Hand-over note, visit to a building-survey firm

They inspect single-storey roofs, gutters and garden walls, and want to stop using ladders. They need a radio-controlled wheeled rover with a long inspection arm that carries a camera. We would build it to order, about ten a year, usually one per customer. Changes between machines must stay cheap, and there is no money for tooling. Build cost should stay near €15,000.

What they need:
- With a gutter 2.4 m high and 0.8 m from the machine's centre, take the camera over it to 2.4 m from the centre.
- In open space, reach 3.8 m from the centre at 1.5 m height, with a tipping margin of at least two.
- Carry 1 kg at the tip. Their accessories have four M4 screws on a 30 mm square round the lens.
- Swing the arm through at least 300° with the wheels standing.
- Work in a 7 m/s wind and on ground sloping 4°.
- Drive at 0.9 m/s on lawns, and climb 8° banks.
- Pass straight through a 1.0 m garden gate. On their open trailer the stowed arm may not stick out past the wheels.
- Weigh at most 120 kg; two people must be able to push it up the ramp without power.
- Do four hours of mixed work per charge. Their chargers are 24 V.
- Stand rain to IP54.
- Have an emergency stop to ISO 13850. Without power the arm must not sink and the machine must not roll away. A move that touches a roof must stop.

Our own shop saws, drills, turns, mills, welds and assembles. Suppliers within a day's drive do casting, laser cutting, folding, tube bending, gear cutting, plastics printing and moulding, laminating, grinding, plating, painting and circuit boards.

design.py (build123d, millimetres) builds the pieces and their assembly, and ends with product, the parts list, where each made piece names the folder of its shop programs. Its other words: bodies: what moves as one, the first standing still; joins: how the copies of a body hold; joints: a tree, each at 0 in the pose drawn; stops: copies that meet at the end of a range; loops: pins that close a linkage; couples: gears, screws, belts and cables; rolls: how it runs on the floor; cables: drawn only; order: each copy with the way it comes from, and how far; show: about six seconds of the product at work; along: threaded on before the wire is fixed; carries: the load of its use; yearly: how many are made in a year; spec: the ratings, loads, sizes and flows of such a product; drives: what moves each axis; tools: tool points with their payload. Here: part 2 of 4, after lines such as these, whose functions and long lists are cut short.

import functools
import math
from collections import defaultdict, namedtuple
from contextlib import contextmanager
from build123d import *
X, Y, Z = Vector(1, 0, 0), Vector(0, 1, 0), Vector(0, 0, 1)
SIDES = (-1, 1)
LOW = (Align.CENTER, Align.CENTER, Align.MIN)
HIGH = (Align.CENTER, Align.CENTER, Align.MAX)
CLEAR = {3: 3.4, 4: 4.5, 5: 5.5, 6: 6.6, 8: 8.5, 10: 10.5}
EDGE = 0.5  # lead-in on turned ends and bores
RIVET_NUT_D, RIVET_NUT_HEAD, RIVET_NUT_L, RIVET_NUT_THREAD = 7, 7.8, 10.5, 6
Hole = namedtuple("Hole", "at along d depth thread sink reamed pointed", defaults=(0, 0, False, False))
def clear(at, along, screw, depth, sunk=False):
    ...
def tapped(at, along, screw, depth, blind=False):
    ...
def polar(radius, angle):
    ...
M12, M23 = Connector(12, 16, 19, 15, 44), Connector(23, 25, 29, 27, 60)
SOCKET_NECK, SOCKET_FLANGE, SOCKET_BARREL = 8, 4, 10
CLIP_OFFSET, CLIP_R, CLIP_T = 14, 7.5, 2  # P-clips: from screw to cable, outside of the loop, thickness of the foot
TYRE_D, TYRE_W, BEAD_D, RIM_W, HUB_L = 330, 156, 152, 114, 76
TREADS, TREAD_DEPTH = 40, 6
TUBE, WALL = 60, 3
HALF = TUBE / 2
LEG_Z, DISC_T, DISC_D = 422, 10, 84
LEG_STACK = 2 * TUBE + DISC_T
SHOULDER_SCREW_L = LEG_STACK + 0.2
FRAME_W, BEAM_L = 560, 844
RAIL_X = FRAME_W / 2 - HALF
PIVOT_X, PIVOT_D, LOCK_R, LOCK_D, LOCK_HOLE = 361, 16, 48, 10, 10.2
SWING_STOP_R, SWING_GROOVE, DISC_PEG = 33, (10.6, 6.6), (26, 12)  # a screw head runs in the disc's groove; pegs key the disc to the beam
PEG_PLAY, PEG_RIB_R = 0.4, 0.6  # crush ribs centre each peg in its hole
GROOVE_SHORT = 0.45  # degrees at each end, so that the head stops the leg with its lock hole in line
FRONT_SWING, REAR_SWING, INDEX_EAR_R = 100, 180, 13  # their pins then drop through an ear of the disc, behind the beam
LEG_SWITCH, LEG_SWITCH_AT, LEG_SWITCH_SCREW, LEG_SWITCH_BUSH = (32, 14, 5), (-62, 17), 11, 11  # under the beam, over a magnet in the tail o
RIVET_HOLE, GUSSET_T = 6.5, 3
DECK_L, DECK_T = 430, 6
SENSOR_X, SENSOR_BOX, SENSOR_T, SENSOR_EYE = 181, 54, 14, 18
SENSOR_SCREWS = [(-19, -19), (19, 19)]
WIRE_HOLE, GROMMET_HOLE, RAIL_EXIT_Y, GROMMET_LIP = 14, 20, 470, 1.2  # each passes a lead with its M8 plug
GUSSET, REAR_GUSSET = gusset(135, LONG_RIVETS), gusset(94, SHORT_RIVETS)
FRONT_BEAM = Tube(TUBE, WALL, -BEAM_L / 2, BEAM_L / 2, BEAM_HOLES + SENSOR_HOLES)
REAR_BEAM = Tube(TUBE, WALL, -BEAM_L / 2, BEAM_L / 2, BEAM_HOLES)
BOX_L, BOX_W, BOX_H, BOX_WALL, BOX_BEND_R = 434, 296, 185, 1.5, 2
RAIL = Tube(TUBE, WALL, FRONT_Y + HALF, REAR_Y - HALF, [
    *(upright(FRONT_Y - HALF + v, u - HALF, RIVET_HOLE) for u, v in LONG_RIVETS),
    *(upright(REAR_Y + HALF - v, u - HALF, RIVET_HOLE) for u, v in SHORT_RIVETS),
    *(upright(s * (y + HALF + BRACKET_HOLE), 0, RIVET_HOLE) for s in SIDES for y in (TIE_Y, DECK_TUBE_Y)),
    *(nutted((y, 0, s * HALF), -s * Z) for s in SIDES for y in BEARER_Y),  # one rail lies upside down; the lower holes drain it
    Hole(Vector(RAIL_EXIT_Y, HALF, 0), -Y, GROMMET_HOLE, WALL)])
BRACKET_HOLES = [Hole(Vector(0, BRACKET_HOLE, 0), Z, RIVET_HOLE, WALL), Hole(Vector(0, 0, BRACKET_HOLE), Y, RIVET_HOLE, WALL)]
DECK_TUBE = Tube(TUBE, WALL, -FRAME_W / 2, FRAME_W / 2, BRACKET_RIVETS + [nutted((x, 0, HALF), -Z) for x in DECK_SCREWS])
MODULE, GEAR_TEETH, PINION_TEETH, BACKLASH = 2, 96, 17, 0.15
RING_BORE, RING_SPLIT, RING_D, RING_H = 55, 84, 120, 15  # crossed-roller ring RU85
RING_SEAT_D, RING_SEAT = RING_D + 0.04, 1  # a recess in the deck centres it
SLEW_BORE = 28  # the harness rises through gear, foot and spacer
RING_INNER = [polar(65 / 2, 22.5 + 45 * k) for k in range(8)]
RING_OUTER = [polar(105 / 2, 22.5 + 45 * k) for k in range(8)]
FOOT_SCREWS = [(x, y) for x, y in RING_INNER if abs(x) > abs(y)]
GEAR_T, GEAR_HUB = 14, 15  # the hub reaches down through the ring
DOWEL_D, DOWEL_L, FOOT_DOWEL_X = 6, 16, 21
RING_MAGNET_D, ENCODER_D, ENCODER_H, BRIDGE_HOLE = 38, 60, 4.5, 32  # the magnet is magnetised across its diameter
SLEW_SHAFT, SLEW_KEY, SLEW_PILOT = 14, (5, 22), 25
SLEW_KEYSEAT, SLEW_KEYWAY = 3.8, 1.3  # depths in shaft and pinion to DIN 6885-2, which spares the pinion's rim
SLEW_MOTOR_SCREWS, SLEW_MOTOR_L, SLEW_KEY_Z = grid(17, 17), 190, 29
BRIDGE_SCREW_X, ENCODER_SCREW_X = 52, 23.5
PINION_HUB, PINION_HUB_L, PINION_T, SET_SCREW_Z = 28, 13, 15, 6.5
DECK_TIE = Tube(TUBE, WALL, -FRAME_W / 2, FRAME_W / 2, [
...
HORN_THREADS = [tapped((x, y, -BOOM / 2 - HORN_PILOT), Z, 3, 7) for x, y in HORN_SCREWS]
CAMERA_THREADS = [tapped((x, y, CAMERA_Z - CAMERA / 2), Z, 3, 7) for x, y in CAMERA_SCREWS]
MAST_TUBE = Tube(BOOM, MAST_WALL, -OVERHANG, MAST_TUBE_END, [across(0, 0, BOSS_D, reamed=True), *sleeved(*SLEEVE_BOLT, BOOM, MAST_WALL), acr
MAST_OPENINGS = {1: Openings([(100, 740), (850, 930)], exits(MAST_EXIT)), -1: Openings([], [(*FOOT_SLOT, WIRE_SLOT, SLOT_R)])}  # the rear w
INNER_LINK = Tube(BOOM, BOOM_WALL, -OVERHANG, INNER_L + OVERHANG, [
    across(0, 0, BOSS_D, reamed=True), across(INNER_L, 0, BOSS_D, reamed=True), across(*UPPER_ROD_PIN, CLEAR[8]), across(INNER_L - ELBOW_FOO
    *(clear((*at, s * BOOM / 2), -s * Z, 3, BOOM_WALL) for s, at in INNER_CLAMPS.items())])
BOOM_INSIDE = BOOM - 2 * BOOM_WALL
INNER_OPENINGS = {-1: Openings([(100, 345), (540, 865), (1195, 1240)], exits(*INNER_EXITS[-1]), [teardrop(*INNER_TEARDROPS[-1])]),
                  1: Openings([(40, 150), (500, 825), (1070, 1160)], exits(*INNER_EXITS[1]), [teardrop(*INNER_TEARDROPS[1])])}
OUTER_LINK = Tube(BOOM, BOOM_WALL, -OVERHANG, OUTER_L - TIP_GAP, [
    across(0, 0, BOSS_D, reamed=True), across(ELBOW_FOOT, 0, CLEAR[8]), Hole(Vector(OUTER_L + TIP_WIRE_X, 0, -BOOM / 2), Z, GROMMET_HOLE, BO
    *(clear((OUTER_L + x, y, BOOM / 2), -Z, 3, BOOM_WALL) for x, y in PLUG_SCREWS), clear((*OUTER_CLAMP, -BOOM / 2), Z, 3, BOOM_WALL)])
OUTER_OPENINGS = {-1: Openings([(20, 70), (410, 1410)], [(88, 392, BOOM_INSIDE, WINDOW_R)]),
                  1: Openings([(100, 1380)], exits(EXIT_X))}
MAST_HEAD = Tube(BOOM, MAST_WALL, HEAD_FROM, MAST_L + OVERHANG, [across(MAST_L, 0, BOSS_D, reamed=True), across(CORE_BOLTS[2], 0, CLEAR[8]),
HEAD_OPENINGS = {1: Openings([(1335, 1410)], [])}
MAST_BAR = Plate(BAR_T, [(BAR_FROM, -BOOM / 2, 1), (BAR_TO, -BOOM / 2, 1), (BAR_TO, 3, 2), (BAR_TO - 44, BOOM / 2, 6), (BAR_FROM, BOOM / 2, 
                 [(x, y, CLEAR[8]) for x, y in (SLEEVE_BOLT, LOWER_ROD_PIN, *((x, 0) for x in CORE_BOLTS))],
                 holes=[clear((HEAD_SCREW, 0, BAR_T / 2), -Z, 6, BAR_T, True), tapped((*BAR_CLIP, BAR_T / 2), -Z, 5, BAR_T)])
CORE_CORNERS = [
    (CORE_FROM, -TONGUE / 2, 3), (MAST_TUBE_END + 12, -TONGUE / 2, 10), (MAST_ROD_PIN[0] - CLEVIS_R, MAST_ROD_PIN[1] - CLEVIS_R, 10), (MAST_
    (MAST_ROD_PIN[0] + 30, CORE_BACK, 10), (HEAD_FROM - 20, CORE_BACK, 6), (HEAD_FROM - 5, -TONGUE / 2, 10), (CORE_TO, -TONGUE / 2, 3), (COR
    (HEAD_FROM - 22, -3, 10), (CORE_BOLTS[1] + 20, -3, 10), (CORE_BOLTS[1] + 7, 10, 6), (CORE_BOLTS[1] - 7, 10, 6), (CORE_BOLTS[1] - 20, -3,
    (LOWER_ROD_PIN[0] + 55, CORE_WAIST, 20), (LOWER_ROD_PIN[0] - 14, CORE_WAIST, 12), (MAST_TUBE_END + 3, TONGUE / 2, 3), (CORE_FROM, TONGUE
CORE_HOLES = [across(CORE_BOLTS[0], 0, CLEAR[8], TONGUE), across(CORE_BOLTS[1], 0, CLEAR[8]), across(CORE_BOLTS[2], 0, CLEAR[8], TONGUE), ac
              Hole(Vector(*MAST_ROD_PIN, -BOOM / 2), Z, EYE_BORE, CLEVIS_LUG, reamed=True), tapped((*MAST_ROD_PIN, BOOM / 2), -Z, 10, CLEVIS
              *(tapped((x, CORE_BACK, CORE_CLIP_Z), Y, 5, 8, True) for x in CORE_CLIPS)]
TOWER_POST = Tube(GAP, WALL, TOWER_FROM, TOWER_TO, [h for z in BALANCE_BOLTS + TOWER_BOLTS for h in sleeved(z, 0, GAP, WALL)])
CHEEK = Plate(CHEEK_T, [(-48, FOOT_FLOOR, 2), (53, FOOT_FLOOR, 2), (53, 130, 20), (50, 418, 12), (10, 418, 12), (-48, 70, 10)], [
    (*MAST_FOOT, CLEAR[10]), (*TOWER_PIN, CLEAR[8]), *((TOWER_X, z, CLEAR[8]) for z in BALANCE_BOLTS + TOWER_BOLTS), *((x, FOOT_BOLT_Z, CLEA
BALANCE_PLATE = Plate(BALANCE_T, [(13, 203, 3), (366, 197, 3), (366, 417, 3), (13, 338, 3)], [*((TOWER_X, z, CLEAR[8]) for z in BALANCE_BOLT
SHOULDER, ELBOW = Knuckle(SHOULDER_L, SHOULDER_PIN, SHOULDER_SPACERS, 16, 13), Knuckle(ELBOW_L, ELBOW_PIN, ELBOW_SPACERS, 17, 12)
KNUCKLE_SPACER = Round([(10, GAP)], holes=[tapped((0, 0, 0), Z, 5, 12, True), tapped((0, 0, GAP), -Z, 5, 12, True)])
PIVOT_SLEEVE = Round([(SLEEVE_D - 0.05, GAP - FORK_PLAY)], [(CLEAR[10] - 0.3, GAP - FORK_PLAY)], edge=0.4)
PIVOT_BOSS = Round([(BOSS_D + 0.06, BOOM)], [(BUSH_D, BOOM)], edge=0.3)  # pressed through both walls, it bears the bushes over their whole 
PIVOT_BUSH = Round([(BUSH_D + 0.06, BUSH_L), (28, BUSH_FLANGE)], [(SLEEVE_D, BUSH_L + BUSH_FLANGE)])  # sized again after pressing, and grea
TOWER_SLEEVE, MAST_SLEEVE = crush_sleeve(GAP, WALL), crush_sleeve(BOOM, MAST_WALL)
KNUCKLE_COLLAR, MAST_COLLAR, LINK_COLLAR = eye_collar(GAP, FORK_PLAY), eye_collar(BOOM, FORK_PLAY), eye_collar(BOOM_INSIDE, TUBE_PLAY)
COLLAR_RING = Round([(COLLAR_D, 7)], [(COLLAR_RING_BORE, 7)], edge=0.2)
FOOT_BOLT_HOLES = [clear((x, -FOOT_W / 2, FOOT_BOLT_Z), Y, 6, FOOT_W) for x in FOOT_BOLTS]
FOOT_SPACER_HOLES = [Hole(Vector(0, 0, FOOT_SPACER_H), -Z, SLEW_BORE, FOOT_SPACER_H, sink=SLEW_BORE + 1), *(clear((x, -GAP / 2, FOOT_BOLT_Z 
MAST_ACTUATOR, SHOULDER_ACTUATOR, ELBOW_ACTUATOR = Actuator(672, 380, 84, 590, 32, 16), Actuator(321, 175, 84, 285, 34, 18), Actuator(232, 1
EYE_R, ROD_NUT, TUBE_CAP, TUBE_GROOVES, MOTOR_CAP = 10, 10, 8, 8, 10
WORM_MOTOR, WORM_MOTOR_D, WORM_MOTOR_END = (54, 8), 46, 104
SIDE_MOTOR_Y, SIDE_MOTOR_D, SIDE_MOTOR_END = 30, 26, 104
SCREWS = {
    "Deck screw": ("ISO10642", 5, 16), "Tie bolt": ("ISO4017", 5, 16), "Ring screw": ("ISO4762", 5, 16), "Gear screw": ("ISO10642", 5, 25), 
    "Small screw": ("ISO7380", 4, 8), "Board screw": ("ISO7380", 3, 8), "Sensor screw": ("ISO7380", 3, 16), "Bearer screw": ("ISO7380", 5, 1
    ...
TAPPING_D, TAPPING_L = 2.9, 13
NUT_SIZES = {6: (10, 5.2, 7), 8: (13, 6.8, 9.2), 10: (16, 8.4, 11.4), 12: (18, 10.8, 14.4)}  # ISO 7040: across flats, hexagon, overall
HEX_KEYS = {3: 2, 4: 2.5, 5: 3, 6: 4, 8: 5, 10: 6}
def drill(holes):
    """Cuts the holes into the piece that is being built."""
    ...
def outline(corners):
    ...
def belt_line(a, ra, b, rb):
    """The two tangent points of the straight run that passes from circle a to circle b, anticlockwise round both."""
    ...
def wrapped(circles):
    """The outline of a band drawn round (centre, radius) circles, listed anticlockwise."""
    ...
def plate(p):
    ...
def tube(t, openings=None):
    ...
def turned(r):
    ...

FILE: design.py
def tooth_gaps(teeth):
    """The gaps between involute teeth of 20 degrees; a tooth stands on +x."""
    pitch = MODULE * teeth / 2
    base, root, tip = pitch * math.cos(math.radians(20)), pitch - 1.25 * MODULE, pitch + 1.2 * MODULE
    involute = lambda r: math.tan(a := math.acos(min(base / r, 1))) - a
    half = lambda r: math.degrees((math.pi * MODULE + 2 * BACKLASH) / 4 / pitch + involute(r) - involute(pitch))
    start = max(base, root)
    radii = [start + (tip - start) * k / 4 for k in range(5)]
    with BuildSketch() as gap:
        with BuildLine():
            for s in SIDES:
                Spline(*[polar(r, s * half(r)) for r in radii])
            floor = [start, root] if start > root else [root]
            Polyline(*[polar(r, -half(r)) for r in floor], *[polar(r, half(r)) for r in floor[::-1]])
            Line(polar(tip, -half(tip)), polar(tip, half(tip)))
        make_face()
    return [Rot(0, 0, (k + 0.5) * 360 / teeth) * gap.face() for k in range(teeth)]


def keyway(width, reach, start, end):
    """A keyway in a bore about z, toward +x."""
    with Locations((reach / 2, 0, start)):
        Box(reach, width, end - start, align=LOW, mode=Mode.SUBTRACT)


def keyseat(shaft, width, depth, middle, length):
    """A round-ended seat for a key in a shaft about z, toward +x."""
    with BuildSketch() as seat:
        SlotOverall(length, width, rotation=90)
    extrude(Plane.YZ.offset(shaft / 2 - depth) * Pos(0, middle) * seat.sketch, amount=depth, dir=X, mode=Mode.SUBTRACT)


# ================================================================ made pieces
def make_front_beam():
    return tube(FRONT_BEAM)


def make_rear_beam():
    return tube(REAR_BEAM)


def make_rail():
    return tube(RAIL)


def make_gusset():
    return plate(GUSSET)


def make_rear_gusset():
    return plate(REAR_GUSSET)


def make_deck_tube():
    return tube(DECK_TUBE)


def make_deck_tie():
    return tube(DECK_TIE)


def make_deck_bracket():
    with BuildPart() as part:
        with BuildSketch(Plane.YZ):
            Polygon((0, 0), (TUBE, 0), (TUBE, WALL), (WALL, WALL), (WALL, TUBE), (0, TUBE), align=None)
        extrude(amount=HALF, both=True)
        drill(BRACKET_HOLES)
    return part.part


def make_deck():
    blank = plate(DECK)
    with BuildPart() as part:
        add(blank)
        with Locations((0, 0, DECK_T / 2)):
            Cylinder(RING_SEAT_D / 2, RING_SEAT, align=HIGH, mode=Mode.SUBTRACT)
        drill(DECK_DOWELS)
    return part.part


def make_encoder_bridge():
    return plate(ENCODER_BRIDGE)


def make_slew_motor_plate():
    return plate(SLEW_MOTOR_PLATE)


def make_stop_collar():
    return turned(STOP_COLLAR)


def make_sensor_housing():
    with BuildPart() as part:
        with BuildSketch():
            RectangleRounded(SENSOR_BOX, SENSOR_BOX, 4)
        extrude(amount=SENSOR_T)
        chamfer(part.edges().group_by(Axis.Z)[-1], 1)
        Box(SENSOR_EYE + 6.4, SENSOR_EYE + 6.4, SENSOR_T - 4, align=LOW, mode=Mode.SUBTRACT)
        Box(SENSOR_EYE + 0.4, SENSOR_EYE + 0.4, SENSOR_T, align=LOW, mode=Mode.SUBTRACT)
        with Locations(*[(x, y, SENSOR_T) for x, y in SENSOR_SCREWS]):
            CounterBoreHole(CLEAR[3] / 2, 3.25, 3)
    return part.part


def make_slew_gear():
    blank, gaps = turned(SLEW_GEAR), tooth_gaps(GEAR_TEETH)
    with BuildPart() as part:
        add(blank)
        extrude([Pos(0, 0, GEAR_HUB) * gap for gap in gaps], amount=GEAR_T, dir=Z, mode=Mode.SUBTRACT)
    return part.part


def make_slew_pinion():
    blank, gaps = turned(PINION), tooth_gaps(PINION_TEETH)
    with BuildPart() as part:
        add(blank)
        extrude([Pos(0, 0, PINION_HUB_L) * gap for gap in gaps], amount=PINION_T, dir=Z, mode=Mode.SUBTRACT)
        keyway(SLEW_KEY[0], PINION_KEYWAY, 0, PINION_HUB_L + PINION_T)
    return part.part


def thrust_disc(swing):
    """Its groove runs from +x toward +y. A leg that stops short of half a turn is pinned through an ear."""
    ear, pegs = polar(LOCK_R, swing + 180), [(s * DISC_PEG[0], 0, DISC_T) for s in SIDES]
    shape = wrapped([((0, 0), DISC_D / 2), (ear, INDEX_EAR_R)])
    with BuildPart() as part:
        with BuildSketch():
            if swing < 180:
                add(shape)
            else:
                Circle(DISC_D / 2)
        extrude(amount=DISC_T)
        chamfer(part.edges().group_by(Axis.Z)[0] + part.edges().group_by(Axis.Z)[-1], 1)
        with Locations(*pegs):
            Cylinder((DISC_PEG[1] - PEG_PLAY) / 2, WALL, align=LOW)
        chamfer(part.edges().group_by(Axis.Z)[-1], EDGE)
        with Locations(*pegs), PolarLocations(DISC_PEG[1] / 2 - PEG_RIB_R, 4, start_angle=45):
            Cylinder(PEG_RIB_R, WALL - 2 * EDGE, align=LOW)
        with BuildSketch():
            SlotArc(Edge.make_circle(SWING_STOP_R, start_angle=GROOVE_SHORT, end_angle=swing - GROOVE_SHORT), SWING_GROOVE[0])
        extrude(amount=SWING_GROOVE[1], mode=Mode.SUBTRACT)
        Cylinder(PIVOT_D / 2 + 0.2, DISC_T, align=LOW, mode=Mode.SUBTRACT)
        drill([Hole(Vector(*ear, DISC_T), -Z, LOCK_HOLE + 0.2, DISC_T, sink=LOCK_HOLE + 2)] * (swing < 180))
    return part.part


def make_leg_disc():
    return thrust_disc(REAR_SWING)


def make_left_index_disc():
    return thrust_disc(FRONT_SWING)


def make_right_index_disc():
    left = thrust_disc(FRONT_SWING)
    with BuildPart() as part:
        add(left)
        mirror(about=Plane.XZ, mode=Mode.REPLACE)
    return part.part


def make_caster_leg():
    return tube(CASTER_LEG)


def make_swivel_block():
    shape = outline(BLOCK_CORNERS)
    with BuildPart() as part:
        extrude(shape, amount=BLOCK_H)
        with Locations((0, 0, BLOCK_H)):
            CounterBoreHole(SEAT_CLEAR / 2, HOUSING_SEAT / 2, BLOCK_H - BLOCK_LIP)
            Cone(HOUSING_SEAT / 2, HOUSING_SEAT / 2 + EDGE, EDGE, align=HIGH, mode=Mode.SUBTRACT)
        with Locations(*[Plane((x, y, 0), z_dir=-Z) for x, y in BLOCK_SCREWS]):
            CounterBoreHole(CLEAR[6] / 2, BLOCK_COUNTERBORE[0] / 2, BLOCK_COUNTERBORE[1])
        drill(BLOCK_HOLES)
    return part.part


def make_swivel_cover():
    return plate(SWIVEL_COVER)


def make_nut_plate():
    return plate(NUT_PLATE)


def make_kingpin():
    return turned(KINGPIN)


def make_kingpin_collar():
    return turned(KINGPIN_COLLAR)


def make_retainer():
    return turned(RETAINER)


def make_clamp_ring():
    return turned(CLAMP_RING)


def make_fork_top():
    return plate(FORK_TOP)


def make_fork_side():
    return plate(FORK_SIDE)


def make_caster_axle():
    return turned(CASTER_AXLE)


def make_caster_spacer():
    return turned(CASTER_SPACER)


def make_drive_leg():
    return tube(DRIVE_LEG)


def make_post():
    blank = tube(POST)
    with BuildPart() as part:
        add(blank)
        Cylinder(CARTRIDGE_D / 2, TUBE, mode=Mode.SUBTRACT)
    return part.part


def make_post_sleeve():
    return turned(POST_SLEEVE)


def make_cartridge():
    return turned(CARTRIDGE)


def make_drive_axle():
    blank = turned(DRIVE_AXLE)
    with BuildPart() as part:
        add(blank)
        for middle, length in AXLE_KEYS:
            keyseat(BEARING_BORE, KEY_W, KEY_DEPTH, middle - AXLE_IN, length)
    return part.part


def make_wheel_spacer():
    return turned(WHEEL_SPACER)


def make_end_washer():
    return turned(END_WASHER)


def make_motor_plate():
    return plate(MOTOR_PLATE)


def make_gearmotor_plate():
    return plate(GEARMOTOR_PLATE)


def make_chain_spacer():
    return turned(CHAIN_SPACER)


def make_chain_guard():
    """One of two halves; each slides out sideways and bares the chain."""
    shape = outline(DRIVE_CORNERS)
    with BuildPart() as part:
        with BuildSketch():
            add(shape)
            offset(amount=-GUARD_WALL, mode=Mode.SUBTRACT)
            split(bisect_by=Plane.XZ.offset(-0.3), keep=Keep.BOTTOM)
            with Locations(*GUARD_SCREWS):
                Circle(4.5)
                Circle(PILOT_D / 2, mode=Mode.SUBTRACT)
        extrude(amount=GUARD_H)
    return part.part


def make_bearer():
    """A strip across the rails, with a leg folded down at -y that carries the battery's cradle."""
    with BuildPart() as part:
        with BuildSketch(Plane.YZ) as section:
            Polygon((BEARER_LIP, 0), (BEARER_LIP, SHEET_T), (-BEARER_BACK, SHEET_T), (-BEARER_BACK, -BEARER_DROP), (SHEET_T - BEARER_BACK, -BEARER_DROP), (SHEET_T - BEARER_BACK, 0), align=None)
            fillet(section.vertices().sort_by_distance((-BEARER_BACK, SHEET_T, 0))[0], BEND_R + SHEET_T)
            fillet(section.vertices().sort_by_distance((SHEET_T - BEARER_BACK, 0, 0))[0], BEND_R)
        extrude(amount=BEARER_W / 2, both=True)
        Box(FRAME_W, 2 * BEARER_LIP - 2, SHEET_T, align=LOW)
        with Locations(*[(s * (BEARER_W + CRADLE_W) / 4, -BEARER_BACK, -BEARER_STEP) for s in SIDES]):
            Box((BEARER_W - CRADLE_W) / 2, 2 * SHEET_T, BEARER_DROP, align=HIGH, mode=Mode.SUBTRACT)
        drill([*(clear((s * RAIL_X, 0, SHEET_T), -Z, 5, SHEET_T) for s in SIDES), *(clear((s * BOX_BOLT_X, 0, SHEET_T), -Z, 6, SHEET_T) for s in SIDES),
               *BEARER_NUTS])
    return part.part


def make_battery_cradle():
    height = CRADLE_TOP - CRADLE_FLOOR
    with BuildPart() as part:
        with BuildSketch(Plane.YZ):
            with Locations((0, height)):
                RectangleRounded(CRADLE_GAP + 2 * SHEET_T, 2 * height, BEND_R + SHEET_T)
                RectangleRounded(CRADLE_GAP, 2 * (height - SHEET_T), BEND_R, mode=Mode.SUBTRACT)
                Rectangle(2 * CRADLE_GAP, height, align=(Align.CENTER, Align.MIN), mode=Mode.SUBTRACT)
        extrude(amount=CRADLE_W / 2, both=True)
        with BuildSketch():
            RectangleRounded(*CRADLE_WINDOW)
        extrude(amount=SHEET_T, mode=Mode.SUBTRACT)
        drill([*(clear((x, y, 0), Z, 6, SHEET_T) for x, y in BATTERY_SCREWS),
               *(clear((x, s * CRADLE_GAP / 2, z - CRADLE_FLOOR), s * Y, 5, SHEET_T) for x, z in CRADLE_SCREWS for s in SIDES)])
    return part.part


def pan(length, width, height):
    """Sheet with its floor on z = 0 and four walls folded up. The long walls lap the short ones; the welds that fill the corners are left out"""
    bend = BOX_BEND_R + BOX_WALL
    with BuildPart() as part:
        for plane, across_it, along_it, lap in ((Plane.YZ, width, length, 0), (Plane.XZ, length, width, BOX_WALL + SEAM)):
            with BuildSketch(plane):
                with Locations((0, bend + 1)):
                    RectangleRounded(across_it, 2 * bend + 2, bend)
                    RectangleRounded(across_it - 2 * BOX_WALL, 2 * BOX_BEND_R + 2, BOX_BEND_R, mode=Mode.SUBTRACT)
                with Locations((0, bend)):
                    Rectangle(2 * across_it, 2 * bend, align=(Align.CENTER, Align.MIN), mode=Mode.SUBTRACT)
            extrude(amount=along_it / 2 - bend, both=True)
            with BuildSketch(plane):
                with Locations(*[(s * (across_it - BOX_WALL) / 2, bend) for s in SIDES]):
                    Rectangle(BOX_WALL, height - bend, align=(Align.CENTER, Align.MIN))
            extrude(amount=along_it / 2 - lap, both=True)
    return part.part


def make_enclosure():
    tub = pan(BOX_L, BOX_W, BOX_H)
    with BuildPart() as part:
        add(tub)
        drill(BOX_HOLES + BOX_NUTS)
    return part.part

def make_lid():
    skirt = LID_SKIRT - BOX_BEND_R
    tub, turn = pan(LID_L, LID_W, skirt), (LID_W / 2 + BOX_BEND_R, -skirt)
    with BuildPart() as part:
        add(tub)
        mirror(about=Plane.XY, mode=Mode.REPLACE)
        with BuildSketch(Plane.YZ):
            with Locations(turn):
                Circle(BOX_BEND_R + BOX_WALL)
                Circle(BOX_BEND_R, mode=Mode.SUBTRACT)
                Rectangle(LEDGE, LEDGE, align=Align.MAX, mode=Mode.INTERSECT)
            with Locations((turn[0], -LID_SKIRT)):
                Rectangle(BOX_W / 2 + LEDGE - turn[0], BOX_WALL, align=(Align.MIN, Align.MAX))
        extrude(amount=LEDGE_L / 2, both=True)
        drill([*LID_HOLES, *(clear((x, y, -LID_SKIRT), -Z, 4, BOX_WALL) for x, y in LID_SCREWS)])
    return part.part


def make_lid_ledge():
    with BuildPart() as part:
        with BuildSketch(Plane.YZ):
            Polygon((0, 0), (LEDGE, 0), (LEDGE, LEDGE_T), (LEDGE_T, LEDGE_T), (LEDGE_T, LEDGE), (0, LEDGE), align=None)
        extrude(amount=LEDGE_L / 2, both=True)
        drill(LEDGE_HOLES)
    return part.part


def make_harness_guide():
    """A three-cornered foot on the lid, with a saddle along x that the harness snaps into."""
    beside, above = GUIDE_CABLE
    with BuildPart() as part:
        with BuildSketch():
            corners = Polygon(*GUIDE_SCREWS, align=None)
            offset(amount=4.5)
            add(offset(corners, -3.5, mode=Mode.PRIVATE), mode=Mode.SUBTRACT)
        extrude(amount=4)
        with Locations(*GUIDE_SCREWS):
            Cylinder(4, 14, align=LOW)
        with BuildSketch(Plane.YZ.offset(8)):
            with Locations((beside, 0)):
                Rectangle(TRUNK_D + 4, above + 5, align=(Align.CENTER, Align.MIN))
            with Locations((beside, above)):
                Circle(TRUNK_D / 2, mode=Mode.SUBTRACT)
                Rectangle(TRUNK_D - 1, TRUNK_D, align=(Align.CENTER, Align.MIN), mode=Mode.SUBTRACT)
        extrude(amount=GUIDE_LEGS[0] - 16)
        drill([Hole(Vector(*at, 0), Z, PILOT_D, 12.5) for at in GUIDE_SCREWS])
    return part.part


def make_tray():
    return plate(TRAY)


def make_arm_board():
    with BuildPart() as part:
        with BuildSketch():
            Rectangle(BOARD_L, BOARD_W)
            with Locations(*BOARD_SCREWS):
                Circle(1.6, mode=Mode.SUBTRACT)
        extrude(amount=BOARD_T)
    return part.part


def make_mast_foot():
    with BuildPart() as part:
        Box(FOOT_L, FOOT_W, FOOT_H, align=LOW)
        with Locations((0, 0, FOOT_FLOOR)):
            Box(FOOT_L, GAP + 2 * CHEEK_T, FOOT_H, align=LOW, mode=Mode.SUBTRACT)
        with Locations(*[(x, y, FOOT_FLOOR) for x, y in FOOT_SCREWS]):
            CounterBoreHole(CLEAR[5] / 2, FOOT_COUNTERBORE[0] / 2, FOOT_COUNTERBORE[1])
        drill([*FOOT_BOLT_HOLES, Hole(Vector(0, 0, 0), Z, SLEW_BORE, FOOT_FLOOR), *(Hole(Vector(s * FOOT_DOWEL_X, 0, 0), Z, DOWEL_D + 0.05, FOOT_FLOOR) for s in SIDES)])
    return part.part


def make_foot_spacer():
    with BuildPart() as part:
        Box(FOOT_L, GAP, FOOT_SPACER_H, align=LOW)
        drill(FOOT_SPACER_HOLES)
    return part.part


def make_cheek():
    return plate(CHEEK)


def make_tower_post():
    return tube(TOWER_POST)


def make_tower_sleeve():
    return turned(TOWER_SLEEVE)


def make_balance_plate():
    return plate(BALANCE_PLATE)


def make_mast_tube():
    return tube(MAST_TUBE, MAST_OPENINGS)


def make_mast_bar():
    return plate(MAST_BAR)


def make_mast_head():
    return tube(MAST_HEAD, HEAD_OPENINGS)


def make_mast_core():
    shape = outline(CORE_CORNERS)
    with BuildPart() as part:
        extrude(shape, amount=BOOM / 2, both=True)
        for start, end in ((CORE_FROM, MAST_TUBE_END + CORE_END_PLAY), (HEAD_FROM - CORE_END_PLAY, CORE_TO)):
            with Locations(*[((start + end) / 2, 0, s * (BOOM + TONGUE) / 2) for s in SIDES]):
                Box(end - start, BOOM, BOOM, mode=Mode.SUBTRACT)
        with Locations((MAST_ROD_PIN[0], CORE_BACK - BOOM / 2, 0)):
            Box(2 * BOOM, BOOM, EYE_W + EYE_PLAY, mode=Mode.SUBTRACT)
        drill(CORE_HOLES)
    return part.part


def make_mast_sleeve():
    return turned(MAST_SLEEVE)


def make_inner_link():
    return tube(INNER_LINK, INNER_OPENINGS)


def make_outer_link():
    return tube(OUTER_LINK, OUTER_OPENINGS)


def knuckle_plate(k):
    pivots, pins = [(s * k.span / 2, 0) for s in SIDES], [(-s * k.pin[0], k.pin[1]) for s in SIDES]
    circles = [(p, k.pivot_r) for p in pivots] + [(p, k.pin_r) for p in pins]
    shape = wrapped(circles if k.pin[1] > 0 else circles[::-1])
    with BuildPart() as part:
        with BuildSketch():
            add(shape)
            for spots, screw in ((pivots, 10), (pins, 8), (k.spacers, 5)):
                with Locations(*spots):
                    Circle(CLEAR[screw] / 2, mode=Mode.SUBTRACT)
        extrude(amount=KNUCKLE_T / 2, both=True)
    return part.part


def make_shoulder_plate():
    return knuckle_plate(SHOULDER)


def make_elbow_plate():
    return knuckle_plate(ELBOW)


def make_knuckle_spacer():
    return turned(KNUCKLE_SPACER)


def make_pivot_sleeve():
    return turned(PIVOT_SLEEVE)


def make_pivot_boss():
    return turned(PIVOT_BOSS)


def make_pivot_bush():
    return turned(PIVOT_BUSH)


def make_knuckle_collar():
    return turned(KNUCKLE_COLLAR)


def make_mast_collar():
    return turned(MAST_COLLAR)


def make_link_collar():
    return turned(LINK_COLLAR)


def make_collar_ring():
    return turned(COLLAR_RING)


def make_cable_clamp():
    """Stands on a link's side wall; the harness snaps in from +z."""
    with BuildPart() as part:
        with BuildSketch(Plane.YZ):
            with Locations((0, -BOOM_INSIDE / 2)):
                Rectangle(HARNESS_D + 4, BOOM_INSIDE / 2 + 5, align=(Align.CENTER, Align.MIN))
            Circle(HARNESS_D / 2, mode=Mode.SUBTRACT)
            Rectangle(HARNESS_D - 1, HARNESS_D, align=(Align.CENTER, Align.MIN), mode=Mode.SUBTRACT)
        extrude(amount=6, both=True)
        drill([Hole(Vector(0, 0, -BOOM_INSIDE / 2), Z, PILOT_D, 12)])
    return part.part


def make_tip_mount():
    """A plug for the outer link's end, with an arm that carries the servo's horn on the tilt axis."""
    with BuildPart() as part:
        with BuildSketch(Plane.YZ.offset(-TIP_GAP)):
            RectangleRounded(BOOM_INSIDE - 0.3, BOOM_INSIDE - 0.3, 2)
        extrude(amount=-PLUG_L)
        chamfer(part.edges().group_by(Axis.X)[0], 1)
        with BuildSketch(Plane.YZ.offset(-TIP_GAP - 4)):
            with Locations((0, -5)):
                RectangleRounded(BOOM_INSIDE - 8, BOOM_INSIDE - 18, 3)
        extrude(amount=-PLUG_L, mode=Mode.SUBTRACT)
        with Locations((TIP_FLANGE / 2 - TIP_GAP, 0, 0)):
            Box(TIP_FLANGE, BOOM, BOOM)
        with BuildSketch(Plane.XY.offset(-BOOM / 2)):
            Polygon((-TIP_GAP - 12, -BOOM / 2), (TIP_FLANGE - TIP_GAP, -BOOM / 2), (0, -13), (0, 13), (TIP_FLANGE - TIP_GAP, BOOM / 2), (-TIP_GAP - 12, BOOM / 2), align=None)
            Circle(13)
        extrude(amount=-TIP_ARM_T)
        drill([Hole(Vector(0, 0, -BOOM / 2), -Z, HORN_D + 0.2, HORN_PILOT, sink=HORN_D + 1), *(clear((x, y, -BOOM / 2 - TIP_ARM_T), Z, 3, TIP_ARM_T) for x, y in HORN_SCREWS),
               *(Hole(Vector(x, y, BOOM_INSIDE / 2), -Z, PILOT_D, 12) for x, y in PLUG_SCREWS)])
    return part.part


def make_camera_pod():
    """Servo and camera are sealed units. The servo's lead passes into the camera's pocket, and both leads lie in a slot through the far wall, which drains the pod."""
    with BuildPart() as part:
        with BuildSketch(Plane.XY.offset(POD_FAR)):
            with Locations(((POD_BACK + POD_FRONT) / 2, 0)):
                RectangleRounded(POD_FRONT - POD_BACK, POD_H, 4)
            with Locations((POD_FRONT, 0)):
                RectangleRounded(POD_FRONT, POD_H, 1, align=(Align.MAX, Align.CENTER))
        extrude(amount=POD_NEAR - POD_FAR)
        with Locations((0, 0, SERVO_Z)):
            Box(SERVO + 0.5, SERVO + 0.5, SERVO_L, align=LOW, mode=Mode.SUBTRACT)
        with Locations((POD_FRONT, 0, CAMERA_Z + 0.25)):
            Box(2 * (POD_FRONT - CAMERA_X), CAMERA + 0.5, CAMERA + 0.5, mode=Mode.SUBTRACT)
        with Locations((CAMERA_X, 0, SERVO_Z)):
            Box(CAMERA_X - SERVO / 2, 12, CAMERA + 4, align=(Align.MAX, Align.CENTER, Align.MIN), mode=Mode.SUBTRACT)
        with Locations((CAMERA_X, 0, POD_FAR)):
            Box(CAMERA, POD_SLOT, -POD_FAR, align=(Align.MIN, Align.CENTER, Align.MIN), mode=Mode.SUBTRACT)
        drill([Hole(Vector(0, 0, POD_FAR), Z, HORN_D + 1, POD_WALL), *(Hole(Vector(POD_FRONT, y, z), -X, INSERT_D, INSERT_L + 1.5) for y, z in TOOL_INSERTS),
               *(clear((x, y, POD_FAR), Z, 3, POD_WALL, True) for x, y in SERVO_SCREWS), *(clear((x, y, POD_FAR), Z, 3, CAMERA_Z - CAMERA / 2 - POD_FAR, True) for x, y in CAMERA_SCREWS)])
    return part.part


# ================================================================ bought pieces
@functools.cache
def make_screw(standard, d, length):
    tip = [(0, -length), (d / 2 - 0.5, -length), (d / 2, 0.5 - length)]
    button, flats = {3: 5.7, 4: 7.6, 5: 9.5, 6: 10.5, 8: 14, 10: 17.5}[d] / 2, {3: 5.5, 4: 7, 5: 8.5 if standard == "ISO4762" else 8, 6: 10, 8: 13, 10: 16}[d]
    head = {"ISO7380": [(d / 2, 0), (button, 0), (button, 0.08 * d), (0.9 * button, 0.22 * d), (0.7 * button, 0.4 * d), (0.4 * button, 0.55 * d), (0, 0.55 * d)],
            "ISO4762": [(d / 2, 0), (flats / 2, 0), (flats / 2, 0.9 * d), (flats / 2 - 0.1 * d, d), (0, d)],
            "ISO10642": [(d / 2, -0.62 * d), (1.12 * d, 0), (0, 0)], "ISO4017": [(d / 2, 0), (0, 0)], "ISO4026": [(d / 2, 0), (0, 0)]}[standard]
    with BuildPart() as part:
        with BuildSketch(Plane.XZ):
            Polygon(*tip, *head, align=None)
        revolve(axis=Axis.Z)
        with BuildSketch(Plane.XY.offset(head[-1][1])):
            RegularPolygon((flats if standard == "ISO4017" else HEX_KEYS[d]) / 2, 6, major_radius=False)
        if standard == "ISO4017":
            extrude(amount=0.66 * d)
        else:
            extrude(amount=-0.4 * d, mode=Mode.SUBTRACT)
    return part.part


def make_tapping_screw():
    with BuildPart() as part:
        with BuildSketch(Plane.XZ):
            Polygon((0, -TAPPING_L), (0.3, -TAPPING_L), (TAPPING_D / 2, 2.3 - TAPPING_L), (TAPPING_D / 2, 0), (2.75, 0), (2.75, 1.4), (1.8, 2.4), (0, 2.4), align=None)
        revolve(axis=Axis.Z)
    return part.part


def make_nut(d):
    flats, hexagon, height = NUT_SIZES[d]
    with BuildPart() as part:
        with BuildSketch():
            RegularPolygon(flats / 2, 6, major_radius=False)
        extrude(amount=hexagon)
        with Locations((0, 0, hexagon)):
            Cone(0.47 * flats, 0.4 * flats, height - hexagon, align=LOW)
        Cylinder(d / 2, height, align=LOW, mode=Mode.SUBTRACT)
    return part.part


def make_ring(bore, outside, height):
    """Washers, bearing rings, standoffs; dowels and magnets without a bore."""
    with BuildPart() as part:
        Cylinder(outside / 2, height, align=LOW)
        if bore:
            Cylinder(bore / 2, height, align=LOW, mode=Mode.SUBTRACT)
    return part.part


def make_wheel_bearing(inner):  # the row of balls is drawn as one with the inner ring, and both seals with the outer
    ring = make_ring(BEARING_BORE, 27, BEARING_W) if inner else make_ring(27.1, BEARING_D, BEARING_W)
    with BuildPart() as part:
        add(ring)
        with Locations((0, 0, BEARING_W / 2)):
            Torus((BEARING_BORE + BEARING_D) / 4, BALL_D / 2 + 0.05 * (not inner), mode=Mode.ADD if inner else Mode.SUBTRACT)
    return part.part


def make_blind_rivet():
    """As set, filling its hole."""
    grip = GUSSET_T + WALL
    with BuildPart() as part:
        with BuildSketch(Plane.XZ):
            Polygon((0, -grip - 5), (2.5, -grip - 5), (4.5, -grip - 2), (4.5, -grip), (RIVET_HOLE / 2, -grip), (RIVET_HOLE / 2, 0), (6.5, 0), (5.5, 1.6), (2.5, 2.7), (0, 2.7), align=None)
        revolve(axis=Axis.Z)
    return part.part


def make_rivet_nut():
    """As set, flush with z = 0."""
    r, plain = RIVET_NUT_D / 2, RIVET_NUT_THREAD - RIVET_NUT_L
    with BuildPart() as part:
        with BuildSketch(Plane.XZ):
            Polygon((2.5, -RIVET_NUT_L), (r, -RIVET_NUT_L), (r, -WALL - 1.2), (r + 1.2, -WALL - 1.2), (r + 1.2, -WALL), (r, -WALL), (r, r - RIVET_NUT_HEAD / 2), (RIVET_NUT_HEAD / 2, 0),
                    (2.7, 0), (2.7, plain), (2.5, plain), align=None)
        revolve(axis=Axis.Z)
    return part.part


def make_sealed_nut():
    """A closed-end rivet nut as set, with its head on z = 0."""
    r = RIVET_NUT_D / 2
    with BuildPart() as part:
        with BuildSketch(Plane.XZ):
            Polygon((0, -SEALED_NUT_L), (r, -SEALED_NUT_L), (r, -BOX_WALL - 1.2), (r + 1.2, -BOX_WALL - 1.2), (r + 1.2, -BOX_WALL), (r, -BOX_WALL), (r, 0), (5, 0), (5, SEALED_NUT_HEAD),
                    (2.7, SEALED_NUT_HEAD), (2.7, -3), (2.5, -3), (2.5, 2 - SEALED_NUT_L), (0, 2 - SEALED_NUT_L), align=None)
        revolve(axis=Axis.Z)
    return part.part


def make_p_clip():
    """Its screw stands on the origin; the harness runs along y."""
    with BuildPart() as part:
        with BuildSketch(Plane.XZ):
            with Locations((CLIP_OFFSET, 0)):
                Rectangle(CLIP_OFFSET + 6, CLIP_T, align=(Align.MAX, Align.MIN))
            with Locations((CLIP_OFFSET, CLIP_R)):
                Circle(CLIP_R)
                Circle(TRUNK_D / 2, mode=Mode.SUBTRACT)
        extrude(amount=6, both=True)
        drill([clear((0, 0, 0), Z, 5, CLIP_T)])
    return part.part


def make_harness_grip():  # its slits are left out
    with BuildPart() as part:
        Cylinder(SLEW_BORE / 2 + GRIP_SQUEEZE, 16, align=HIGH)
        drill([Hole(Vector(x, 0, 0), -Z, d, 16) for x, d in ((GRIP_TRUNK, TRUNK_D), (GRIP_LEAD, LEAD_D))])
    return part.part


def make_cable_tie():
    """Round the mast's head and the harness behind it."""
    half = [(BOOM / 2, BOOM / 2), (-BOOM / 2, BOOM / 2), (-BOOM / 2 - TRUNK_D - 0.4, 4)]
    with BuildPart() as part:
        with BuildSketch(Plane.YZ):
            inside = Polygon(*half, *[(y, -z) for y, z in half[::-1]], align=None)
            offset(amount=1.2)
            add(inside, mode=Mode.SUBTRACT)
        extrude(amount=2.4, both=True)
    return part.part


def make_key(width, length):
    with BuildPart() as part:
        with BuildSketch(Plane.YZ):
            SlotOverall(length, width, rotation=90)
        extrude(amount=width)
    return part.part


def make_leg_pivot():
    with BuildPart() as part:
        Cylinder(11, 4, align=LOW)
        Cylinder(PIVOT_D / 2 - 0.025, SHOULDER_SCREW_L, align=HIGH)
        Cylinder(6, SHOULDER_SCREW_L + 19, align=HIGH)
        with BuildSketch(Plane.XY.offset(4)):
            RegularPolygon(4, 6, major_radius=False)
        extrude(amount=-6, mode=Mode.SUBTRACT)
    return part.part


def make_lock_pin():  # the sprung ball at its tip, which keeps it in, is left out
    with BuildPart() as part:
        Cylinder(LOCK_D / 2 - 0.04, LEG_STACK + 8, align=HIGH)
        Cylinder(7, 4, align=LOW)
        Cylinder(5, 40, align=LOW)
        fillet(part.edges().group_by(Axis.Z)[-1], 3)
        chamfer(part.edges().group_by(Axis.Z)[0], 2)
    return part.part


def make_leg_switch():
    """Hangs under z = 0; its lead leaves upward through a moulded bush."""
    with BuildPart() as part:
        Box(*LEG_SWITCH, align=HIGH)
        Cylinder(LEG_SWITCH_BUSH / 2 - 0.2, WALL + 2, align=LOW)
        drill([clear((s * LEG_SWITCH_SCREW, 0, 0), -Z, 3, LEG_SWITCH[2]) for s in SIDES])
    return part.part


def make_clevis_pin():
    with BuildPart() as part:
        Cylinder(9, 9, align=LOW)
        Cylinder(EYE_BORE / 2 - 0.02, CLEVIS_PIN_L, align=HIGH)
        Cylinder(5, CLEVIS_PIN_L + 16, align=HIGH)
        with BuildSketch(Plane.XY.offset(9)):
            RegularPolygon(3, 6, major_radius=False)
        extrude(amount=-5, mode=Mode.SUBTRACT)
    return part.part


@functools.cache
def make_tyre():
    r, w, bead, seat = TYRE_D / 2, TYRE_W / 2, BEAD_D / 2, RIM_W / 2
    zigzag = [(5 * (-1) ** k, z) for k, z in enumerate(range(-84, 85, 24))]
    with BuildPart() as part:
        with BuildSketch(Plane.XZ):
            with BuildLine():
                for s in SIDES:
                    Polyline((bead + 14, s * (seat - 8)), (bead, s * (seat - 8)), (bead, s * seat), (bead + 13, s * seat))
                    ThreePointArc((bead + 13, s * seat), (r - 38, s * w), (r - 6, s * (w - 16)))
                    ThreePointArc((bead + 14, s * (seat - 8)), (r - 40, s * (w - 7)), (r - 15, s * (w - 22)))
                ThreePointArc((r - 6, 16 - w), (r, 0), (r - 6, w - 16))
                Line((r - 15, 22 - w), (r - 15, w - 22))
            make_face()
            with Locations(*[(r, z) for z in (-36, -12, 12, 36)]):
                Rectangle(2 * TREAD_DEPTH, 3, mode=Mode.SUBTRACT)
        revolve(axis=Axis.Z)
        with BuildSketch(*[Plane.YZ.rotated((0, 0, (k + 0.5) * 360 / TREADS)).offset(r - TREAD_DEPTH - 3) for k in range(TREADS)]):
            Polygon(*[(y - 2.5, z) for y, z in zigzag], *[(y + 2.5, z) for y, z in zigzag[::-1]], align=None)
        extrude(amount=2 * TREAD_DEPTH, mode=Mode.SUBTRACT)
    return part.part


def make_rim(keyed):
    bead, seat = BEAD_D / 2, RIM_W / 2
    half = [(26, HUB_L / 2), (26, 2), (bead - 3, 2), (bead - 3, seat + 3), (bead + 12, seat + 3), (bead + 12, seat), (bead, seat)]
    with BuildPart() as part:
        with BuildSketch(Plane.XZ):
            Polygon((0, HUB_L / 2), *half, *[(x, -z) for x, z in half[::-1]], (0, -HUB_L / 2), align=None)
        revolve(axis=Axis.Z)
        Cylinder((BEARING_BORE if keyed else SEAT_CLEAR) / 2, HUB_L, mode=Mode.SUBTRACT)
        if keyed:
            keyway(KEY_W, BEARING_BORE / 2 + 2.8, -HUB_L / 2, HUB_L / 2)
        else:
            with Locations(*[(0, 0, s * (HUB_L - BEARING_W) / 2) for s in SIDES]):
                Cylinder(HOUSING_SEAT / 2, BEARING_W, mode=Mode.SUBTRACT)
    return part.part


def pitch_radius(teeth):
    return CHAIN_PITCH / 2 / math.sin(math.pi / teeth)


def make_sprocket(teeth, hub, start, end, bore, key):
    """Its teeth lie about z = 0, with a roller's seat on +x."""
    r = pitch_radius(teeth)
    with BuildPart() as part:
        with BuildSketch():
            Circle(r + 2.4)
            with PolarLocations(r, teeth):
                Circle(ROLLER_D / 2 + 0.05, mode=Mode.SUBTRACT)
                Polygon((-1.4, -2.9), (3, -4.9), (3, 4.9), (-1.4, 2.9), align=None, mode=Mode.SUBTRACT)
        extrude(amount=SPROCKET_T / 2, both=True)
        with Locations((0, 0, start)):
            Cylinder(hub / 2, end - start - 4, align=LOW)
            Cylinder(RACE / 2 + 0.5, end - start, align=LOW)
            Cylinder(bore / 2, end - start, align=LOW, mode=Mode.SUBTRACT)
        keyway(key, bore / 2 + key / 2 - 0.2, start, end)
        if teeth == SMALL_TEETH:
            drill([tapped((0, hub / 2, SPROCKET_SET_Z), -Y, 4, hub / 2 - 4)])
    return part.part


def make_chain():
    big, small = pitch_radius(BIG_TEETH), pitch_radius(SMALL_TEETH)
    start, end = belt_line((0, 0), big, (CHAIN_CENTRES, 0), small)
    leave = math.degrees(math.atan2(-start.Y, start.X))
    on_big, on_small = (180 - leave) * BIG_TEETH / 360, leave * SMALL_TEETH / 360
    rollers = []
    for k in range(CHAIN_LINKS // 2 + 1):
        back = CHAIN_LINKS / 2 - k
        if k <= on_big:
            spot = Vector(polar(big, 180 + k * 360 / BIG_TEETH))
        elif back <= on_small:
            spot = Vector(polar(small, -back * 360 / SMALL_TEETH)) + X * CHAIN_CENTRES
        else:
            spot = start + (end - start) * ((k - on_big) / (CHAIN_LINKS / 2 - on_big - on_small))
        rollers += [spot] + [Vector(spot.X, -spot.Y)] * (0 < k < CHAIN_LINKS / 2)
    outer, inner = [wrapped([((0, 0), big + s * 4), ((CHAIN_CENTRES, 0), small + s * 4)]) for s in (1, -1)]
    with BuildPart() as part:
        with BuildSketch(Plane.XY.offset(2.9), Plane.XY.offset(-5.3)):  # the link plates
            add(outer)
            add(inner, mode=Mode.SUBTRACT)
        extrude(amount=2.4)
        with Locations(*rollers):
            Cylinder(ROLLER_D / 2, 5.8)
            Cylinder(CHAIN_PIN[0] / 2, CHAIN_PIN[1])
    return part.part


def make_gearmotor():
    """Its face is z = 0; motor, brake and encoder lie along +y, with the brake's release lever, and the terminal box at -y."""
    with BuildPart() as part:
        with BuildSketch():
            RectangleRounded(GEARBOX, GEARBOX, 10)
        extrude(amount=-GEARBOX_L)
        Cylinder(GEARMOTOR_PILOT / 2, 3, align=LOW)
        with Locations(Plane((0, GEARBOX / 2, -GEARBOX_L / 2 - 6), z_dir=Y)):
            Cylinder(MOTOR_D / 2, MOTOR_END - GEARBOX / 2 - 32, align=LOW)
            Cylinder(MOTOR_D / 2 - 4, MOTOR_END - GEARBOX / 2 - 10, align=LOW)
            Cylinder(18, MOTOR_END - GEARBOX / 2, align=LOW)
        with Locations((0, -GEARBOX / 2 - 14, -GEARBOX_L / 2)):
            Box(44, 28, 30)
        with Locations(Plane(GEARMOTOR_SOCKET, z_dir=-Y)):
            Cylinder(M23.thread / 2, SOCKET_BARREL, align=LOW)
        with Locations((0, MOTOR_END - 21, -GEARBOX_L)):
            Box(12, 4, 34, align=HIGH)  # drawn as one with the brake
        drill([Hole(Vector(0, 0, 3), -Z, GEARMOTOR_SHAFT + 0.1, 40), *(tapped((x, y, 0), -Z, 6, 12) for x, y in GEARMOTOR_SCREWS)])
    return part.part


def make_gearmotor_shaft():
    with BuildPart() as part:
        with Locations((0, 0, -36)):
            Cylinder(GEARMOTOR_SHAFT / 2, 36 + GEARMOTOR_SHAFT_L, align=LOW)
        keyseat(GEARMOTOR_SHAFT, MOTOR_KEY[0], 3, MOTOR_KEY_Z, MOTOR_KEY[1])
    return part.part


def make_slew_motor():
    with BuildPart() as part:
        Cylinder(30, 84, align=HIGH)
        Cylinder(27, SLEW_MOTOR_L - 30, align=HIGH)
        Cylinder(22, SLEW_MOTOR_L, align=HIGH)
        Cylinder(M12.thread / 2, SLEW_MOTOR_L + SOCKET_BARREL, align=HIGH)
        Cylinder(SLEW_PILOT / 2 - 0.01, 4, align=LOW)
        drill([Hole(Vector(0, 0, 4), -Z, SLEW_SHAFT + 0.1, 30), *(tapped((x, y, 0), -Z, 5, 12) for x, y in SLEW_MOTOR_SCREWS)])
    return part.part


def make_slew_shaft():
    with BuildPart() as part:
        with Locations((0, 0, -25)):
            Cylinder(SLEW_SHAFT / 2 - 0.01, 25 + 42, align=LOW)
        keyseat(SLEW_SHAFT, SLEW_KEY[0], SLEW_KEYSEAT, SLEW_KEY_Z, SLEW_KEY[1])
    return part.part


def make_slew_ring(inner):
    with BuildPart() as part:
        with BuildSketch():
            Circle(RING_SPLIT / 2 if inner else RING_D / 2)
            Circle(RING_BORE / 2 if inner else RING_SPLIT / 2 + 0.05, mode=Mode.SUBTRACT)
        extrude(amount=RING_H)
        if inner:
            drill([tapped((x, y, RING_H), -Z, 5, RING_H) for x, y in RING_INNER])
        else:
            with Locations(*[(x, y, RING_H) for x, y in RING_OUTER]):
                CounterBoreHole(CLEAR[5] / 2, 4.75, 5)
    return part.part


def make_slew_encoder():
    with BuildPart() as part:
        Cylinder(ENCODER_D / 2, ENCODER_H, align=LOW)
        drill([Hole(Vector(0, 0, 0), Z, BRIDGE_HOLE + 3, ENCODER_H), *(clear((s * ENCODER_SCREW_X, 0, 0), Z, 3, ENCODER_H) for s in SIDES)])
    return part.part


def make_range_sensor():
    with BuildPart() as part:
        Box(SENSOR_EYE + 6, SENSOR_EYE + 6, SENSOR_T - 4, align=LOW)
        Box(SENSOR_EYE, SENSOR_EYE, SENSOR_T, align=LOW)
    return part.part


def make_battery():
    with BuildPart() as part:
        Box(*BATTERY, align=LOW)
        fillet(part.edges().filter_by(Axis.Z), 8)
        drill([tapped((x, y, 0), Z, 6, 12) for x, y in BATTERY_SCREWS])
    return part.part


def make_lid_gasket():
    """As it is stuck under the lid, before the rim presses into it."""
    length, width = LID_L - 2 * BOX_WALL - 1, LID_W - 2 * BOX_WALL - 1
    with BuildPart() as part:
        with BuildSketch():
            Rectangle(length, width)
            Rectangle(length - 2 * GASKET[0], width - 2 * GASKET[0], mode=Mode.SUBTRACT)
        extrude(amount=-GASKET[1])
    return part.part


def make_socket(c):  # its contacts, key and sealing ring are left out
    with BuildPart() as part:
        Cylinder(c.neck / 2, SOCKET_NECK, align=HIGH)
        Cylinder(c.thread / 2, SOCKET_FLANGE + SOCKET_BARREL, align=LOW)
        with BuildSketch():
            RegularPolygon(c.flats / 2, 6, major_radius=False)
        extrude(amount=SOCKET_FLANGE)
    return part.part


def make_plug(c, angled=False):  # its coupling nut is drawn as one with it
    """The socket's barrel ends on z = 0. An angled plug's lead leaves along +x."""
    elbow = ELBOW_PLUG[0] - SOCKET_FLANGE - SOCKET_BARREL
    with BuildPart() as part:
        with Locations((0, 0, 2 - SOCKET_BARREL)):
            Cylinder(c.plug / 2, 16, align=LOW)
        Cylinder(c.plug / 2 - 1.5, elbow + c.plug / 2 - 2 if angled else c.length - SOCKET_BARREL, align=LOW)
        chamfer(part.edges().group_by(Axis.Z)[-1], 1.5)
        if angled:
            with Locations(Plane((0, 0, elbow), z_dir=X)):
                Cylinder(c.plug / 2 - 4, ELBOW_PLUG[1], align=LOW)
        Cylinder(c.thread / 2, SOCKET_BARREL, align=HIGH, mode=Mode.SUBTRACT)
    return part.part

def make_gland():  # its sealing ring, and the insert that suits its cable, are left out
    with BuildPart() as part:
        with BuildSketch(Plane.XZ):
            Polygon((5, -8), (8, -8), (8, 0), (7.6, 0.5), (7.6, 5.5), (10.5, 5.5), (10.5, 19), (7.6, 25), (5, 25), align=None)
        revolve(axis=Axis.Z)
        with BuildSketch():
            RegularPolygon(9.5, 6, major_radius=False)
            Circle(5, mode=Mode.SUBTRACT)
        extrude(amount=3.5)
    return part.part


def make_grommet(wall, length=None, hole=GROMMET_HOLE):
    """Lines a round hole, or a slot of this length, in a wall from z = 0 down."""
    with BuildPart() as part:
        for grow, top, height, mode in ((GROMMET_LIP, GROMMET_LIP, GROMMET_LIP, Mode.ADD), (0, 0, wall, Mode.ADD), (GROMMET_LIP, -wall, GROMMET_LIP, Mode.ADD),
                                        (-2, GROMMET_LIP, wall + 2 * GROMMET_LIP, Mode.SUBTRACT)):
            with BuildSketch(Plane.XY.offset(top)):
                if length:
                    RectangleRounded(length + 2 * grow, WIRE_SLOT + 2 * grow, SLOT_R + grow)
                else:
                    Circle(hole / 2 + grow)
            extrude(amount=-height, mode=mode)
    return part.part


def make_edge_trim():
    """A rubber channel laid round the open slot at the mast's foot."""
    start, end = FOOT_SLOT
    ring = make_grommet(MAST_WALL, end - start)
    with BuildPart() as part:
        add(ring)
        split(bisect_by=Plane.YZ.offset(-OVERHANG - (start + end) / 2), keep=Keep.TOP)
    return part.part


def make_gland_nut(c):
    with BuildPart() as part:
        with BuildSketch():
            RegularPolygon(c.neck / 2 + 2.5, 6, major_radius=False)
            Circle(c.neck / 2, mode=Mode.SUBTRACT)
        extrude(amount=5)
    return part.part


def make_vent():
    with BuildPart() as part:
        Cylinder(8, 8, align=HIGH)
        Cylinder(10, 5, align=LOW)
        fillet(part.edges().group_by(Axis.Z)[-1], 2)
    return part.part


def make_antenna():
    with BuildPart() as part:
        Cylinder(M12.neck / 2, SOCKET_NECK, align=HIGH)
        Cylinder(ANTENNA_D / 2, ANTENNA_H, align=LOW)
        fillet(part.edges().group_by(Axis.Z)[-1], 8)
    return part.part


def make_stop_button():
    with BuildPart() as part:
        Cylinder(PANEL_D / 2, PANEL_DEPTH, align=HIGH)
        Cylinder(15, 8, align=LOW)
        Cylinder(9, 20, align=LOW)
        with Locations((0, 0, 18)):
            Cylinder(20, 12, align=LOW)
        fillet(part.edges().group_by(Axis.Z)[-1], 6)
    return part.part


def make_reset_button():
    with BuildPart() as part:
        Cylinder(PANEL_D / 2, PANEL_DEPTH, align=HIGH)
        Cylinder(14.5, 9, align=LOW)
        Cylinder(10.5, 12, align=LOW)
        fillet(part.edges().group_by(Axis.Z)[-1], 2)
    return part.part


def make_main_switch():
    """Its neck comes through the wall from inside."""
    with BuildPart() as part:
        with Locations((0, 0, -BOX_WALL)):
            Cylinder(22, PANEL_DEPTH - BOX_WALL, align=HIGH)
            Cylinder(PANEL_D / 2, 13, align=LOW)
        with Locations((0, 0, 10)):
            Box(20, 6, 18, align=LOW)
    return part.part


def make_charge_socket():
    with BuildPart() as part:
        Cylinder(PANEL_D / 2, PANEL_DEPTH, align=HIGH)
        Cylinder(14, 8, align=LOW)
        fillet(part.edges().group_by(Axis.Z)[-1], 2)
    return part.part


def make_unit(unit):
    length, width, height = unit.size
    with BuildPart() as part:
        Box(length, width, height, align=LOW)
        chamfer(part.edges().group_by(Axis.Z)[-1], 2)
        Box(length + 2 * EAR, min(width, 24), EAR_T, align=LOW)
        drill([clear((x - unit.at[0], 0, 0), Z, 4, EAR_T) for x, _ in ears(unit)])
    return part.part


def make_actuator(a):  # its screw and gearing are left out
    """Along x from its eye. The elbow's has its motor beside the tube; the others have a worm drive, with the motor along z."""
    with BuildPart() as part:
        with BuildSketch():
            Circle(EYE_R)
            Rectangle(16, 2 * EYE_R, align=(Align.MIN, Align.CENTER))
            Circle(EYE_BORE / 2, mode=Mode.SUBTRACT)
        extrude(amount=EYE_W / 2, both=True)
        with BuildSketch():
            with Locations((13, -a.tube / 2)):
                RectangleRounded(a.housing - 13, SIDE_MOTOR_Y + 26 if a is ELBOW_ACTUATOR else a.tube / 2 + 30, 6, align=Align.MIN)
        extrude(amount=14 if a is ELBOW_ACTUATOR else 20, both=True)
        if a is not ELBOW_ACTUATOR:
            with BuildSketch(Plane.YZ):
                with Locations((-a.tube / 2, 0)):
                    RectangleRounded(2 * BOOM, BOOM + 0.1, a.tube / 2 - 2, align=(Align.MIN, Align.CENTER))
            extrude(amount=2 * a.housing, both=True, mode=Mode.INTERSECT)
            with Locations(WORM_MOTOR):
                Cylinder(WORM_MOTOR_D / 2, WORM_MOTOR_END - 8, align=LOW)
                Cylinder(12, WORM_MOTOR_END, align=LOW)
            fillet(part.edges().filter_by(GeomType.CIRCLE).group_by(Axis.Z)[-2].sort_by(SortBy.RADIUS)[-1], 4)
            with Locations(*[(*WORM_MOTOR, z) for z in (BOOM / 2 + MOTOR_CAP, WORM_MOTOR_END - 8 - MOTOR_CAP)]):
                Torus(WORM_MOTOR_D / 2, 0.8, mode=Mode.SUBTRACT)
        with Locations(Plane((a.tube_end - TUBE_CAP, 0, 0), z_dir=X)):
            Cylinder(a.rod / 2 + 2.05, a.stroke + ROD_NUT, align=HIGH, mode=Mode.SUBTRACT)
    return part.part


def make_actuator_tube(a):
    """The outer tube, in which the rod's nut runs from the housing to the wiper cap. The elbow's is a ribbed extrusion; the shoulder's cap is a moulding."""
    length = a.tube_end - a.housing - TUBE_CAP * (a is SHOULDER_ACTUATOR)
    with BuildPart() as part:
        with BuildSketch(Plane.YZ.offset(a.housing)):
            Circle(a.tube / 2)
            Circle(a.rod / 2 + 0.05, mode=Mode.SUBTRACT)
        extrude(amount=length)
        with Locations(Plane((a.tube_end - TUBE_CAP, 0, 0), z_dir=X)):
            Cylinder(a.rod / 2 + 2.05, a.stroke + ROD_NUT, align=HIGH, mode=Mode.SUBTRACT)
        if a is ELBOW_ACTUATOR:
            with BuildSketch(Plane.YZ.offset(a.housing)):
                with PolarLocations(a.tube / 2, TUBE_GROOVES):
                    Rectangle(2.4, 3)
            extrude(amount=length - TUBE_CAP, mode=Mode.SUBTRACT)
    return part.part


def make_actuator_cap(a):
    with BuildPart() as part:
        with BuildSketch(Plane.YZ.offset(a.tube_end)):
            Circle(a.tube / 2)
            Circle(a.rod / 2 + 0.05, mode=Mode.SUBTRACT)
        extrude(amount=-TUBE_CAP)
        chamfer(part.edges().group_by(Axis.X)[-1].sort_by(SortBy.RADIUS)[-1], 2)
    return part.part


def make_actuator_motor():
    with BuildPart() as part:
        with Locations(Plane((ELBOW_ACTUATOR.housing, SIDE_MOTOR_Y, 0), z_dir=X)):
            Cylinder(SIDE_MOTOR_D / 2, SIDE_MOTOR_END - ELBOW_ACTUATOR.housing, align=LOW)
        fillet(part.edges().group_by(Axis.X)[-1], 3)
        with Locations(Plane((SIDE_MOTOR_END - MOTOR_CAP, SIDE_MOTOR_Y, 0), z_dir=X)):
            Torus(SIDE_MOTOR_D / 2, 0.6, mode=Mode.SUBTRACT)
    return part.part


def make_actuator_rod(a):
    """Back along -x from its eye."""
    length = a.closed - a.tube_end + TUBE_CAP + a.stroke + ROD_NUT
    with BuildPart() as part:
        with Locations(Plane((-length, 0, 0), z_dir=X)):
            Cylinder(a.rod / 2, length, align=LOW)
            Cylinder(a.rod / 2 + 2, ROD_NUT, align=LOW)
        Cylinder(EYE_R, EYE_W)
        Cylinder(EYE_BORE / 2, EYE_W, mode=Mode.SUBTRACT)
    return part.part


def make_servo():
    with BuildPart() as part:
        with BuildSketch(Plane.XY.offset(SERVO_Z)):
            RectangleRounded(SERVO, SERVO, 2)
        extrude(amount=SERVO_L)
        drill([*SERVO_THREADS, Hole(Vector(0, 0, SERVO_Z), Z, HORN_D + 0.1, 8)])
    return part.part


def make_servo_horn():
    with BuildPart() as part:
        with Locations((0, 0, -BOOM / 2 - HORN_PILOT)):
            Cylinder(HORN_D / 2, BOOM / 2 + HORN_PILOT + SERVO_Z + 8, align=LOW)
        drill(HORN_THREADS)
    return part.part


def make_tool_insert():
    with BuildPart() as part:
        Cylinder(INSERT_D / 2, INSERT_L, align=HIGH)
        Cylinder(2, INSERT_L, align=HIGH, mode=Mode.SUBTRACT)
    return part.part


def make_camera():
    with BuildPart() as part:
        with Locations(Plane((CAMERA_X, 0, CAMERA_Z), x_dir=Y, z_dir=X)):
            Box(CAMERA, CAMERA, 12, align=LOW)
            Cylinder(7, 19, align=LOW)
        drill(CAMERA_THREADS)
    return part.part


# ================================================================ where each copy stands, and the order of assembly
places, bodies, joins, order = defaultdict(list), defaultdict(list, frame=[]), [], []
benches = [order]
HERE = Location()


def toward(at, way, x=None):
    return Location(Plane(Vector(at), x_dir=x, z_dir=way))


def point(base, *at):
    return [round(v, 3) for v in (base * Pos(*at)).position]


def heading(base, way):
    return [round(v, 5) for v in (base * Pos(way)).position - base.position]


def place(name, body, at):
    places[name].append(at)
    bodies[body].append(copy := f"{name}-{len(places[name])}")
    return copy


def put(copies, way=None, travel=0):
    benches[-1].append({"put": copies, **({"from": way, "travel": travel} if way else {})})


def fit(name, body, base, spots, way=None, travel=40):
    """Places copies in the frame base. They come in from way, or along their own z."""
    spots = spots if isinstance(spots, list) else [spots]
    copies = [place(name, body, base * spot) for spot in spots]
    ways = [tuple(heading(base * spot, Z) if way is None else heading(base, way)) for spot in spots]
    for each in dict.fromkeys(ways):
        put([c for c, w in zip(copies, ways) if w == each], list(each), travel)
    return copies if len(copies) > 1 else copies[0]


def screw(name, body, base, spots, way):
    return fit(name, body, base, [toward(at, way) for at in spots], travel=SCREWS[name][2] + 5)


def nut(d, body, base, spots, way):
    return fit(f"Nut M{d}", body, base, [toward(at, way) for at in spots], travel=25)


@contextmanager
def bench(name, base, way, travel):
    """What is fitted inside is built aside, and comes in as one."""
    benches.append([])
    yield
    steps = benches.pop()
    benches[-1].append({"group": name, "steps": steps})
    put([f"@{name}"], heading(base, way), travel)
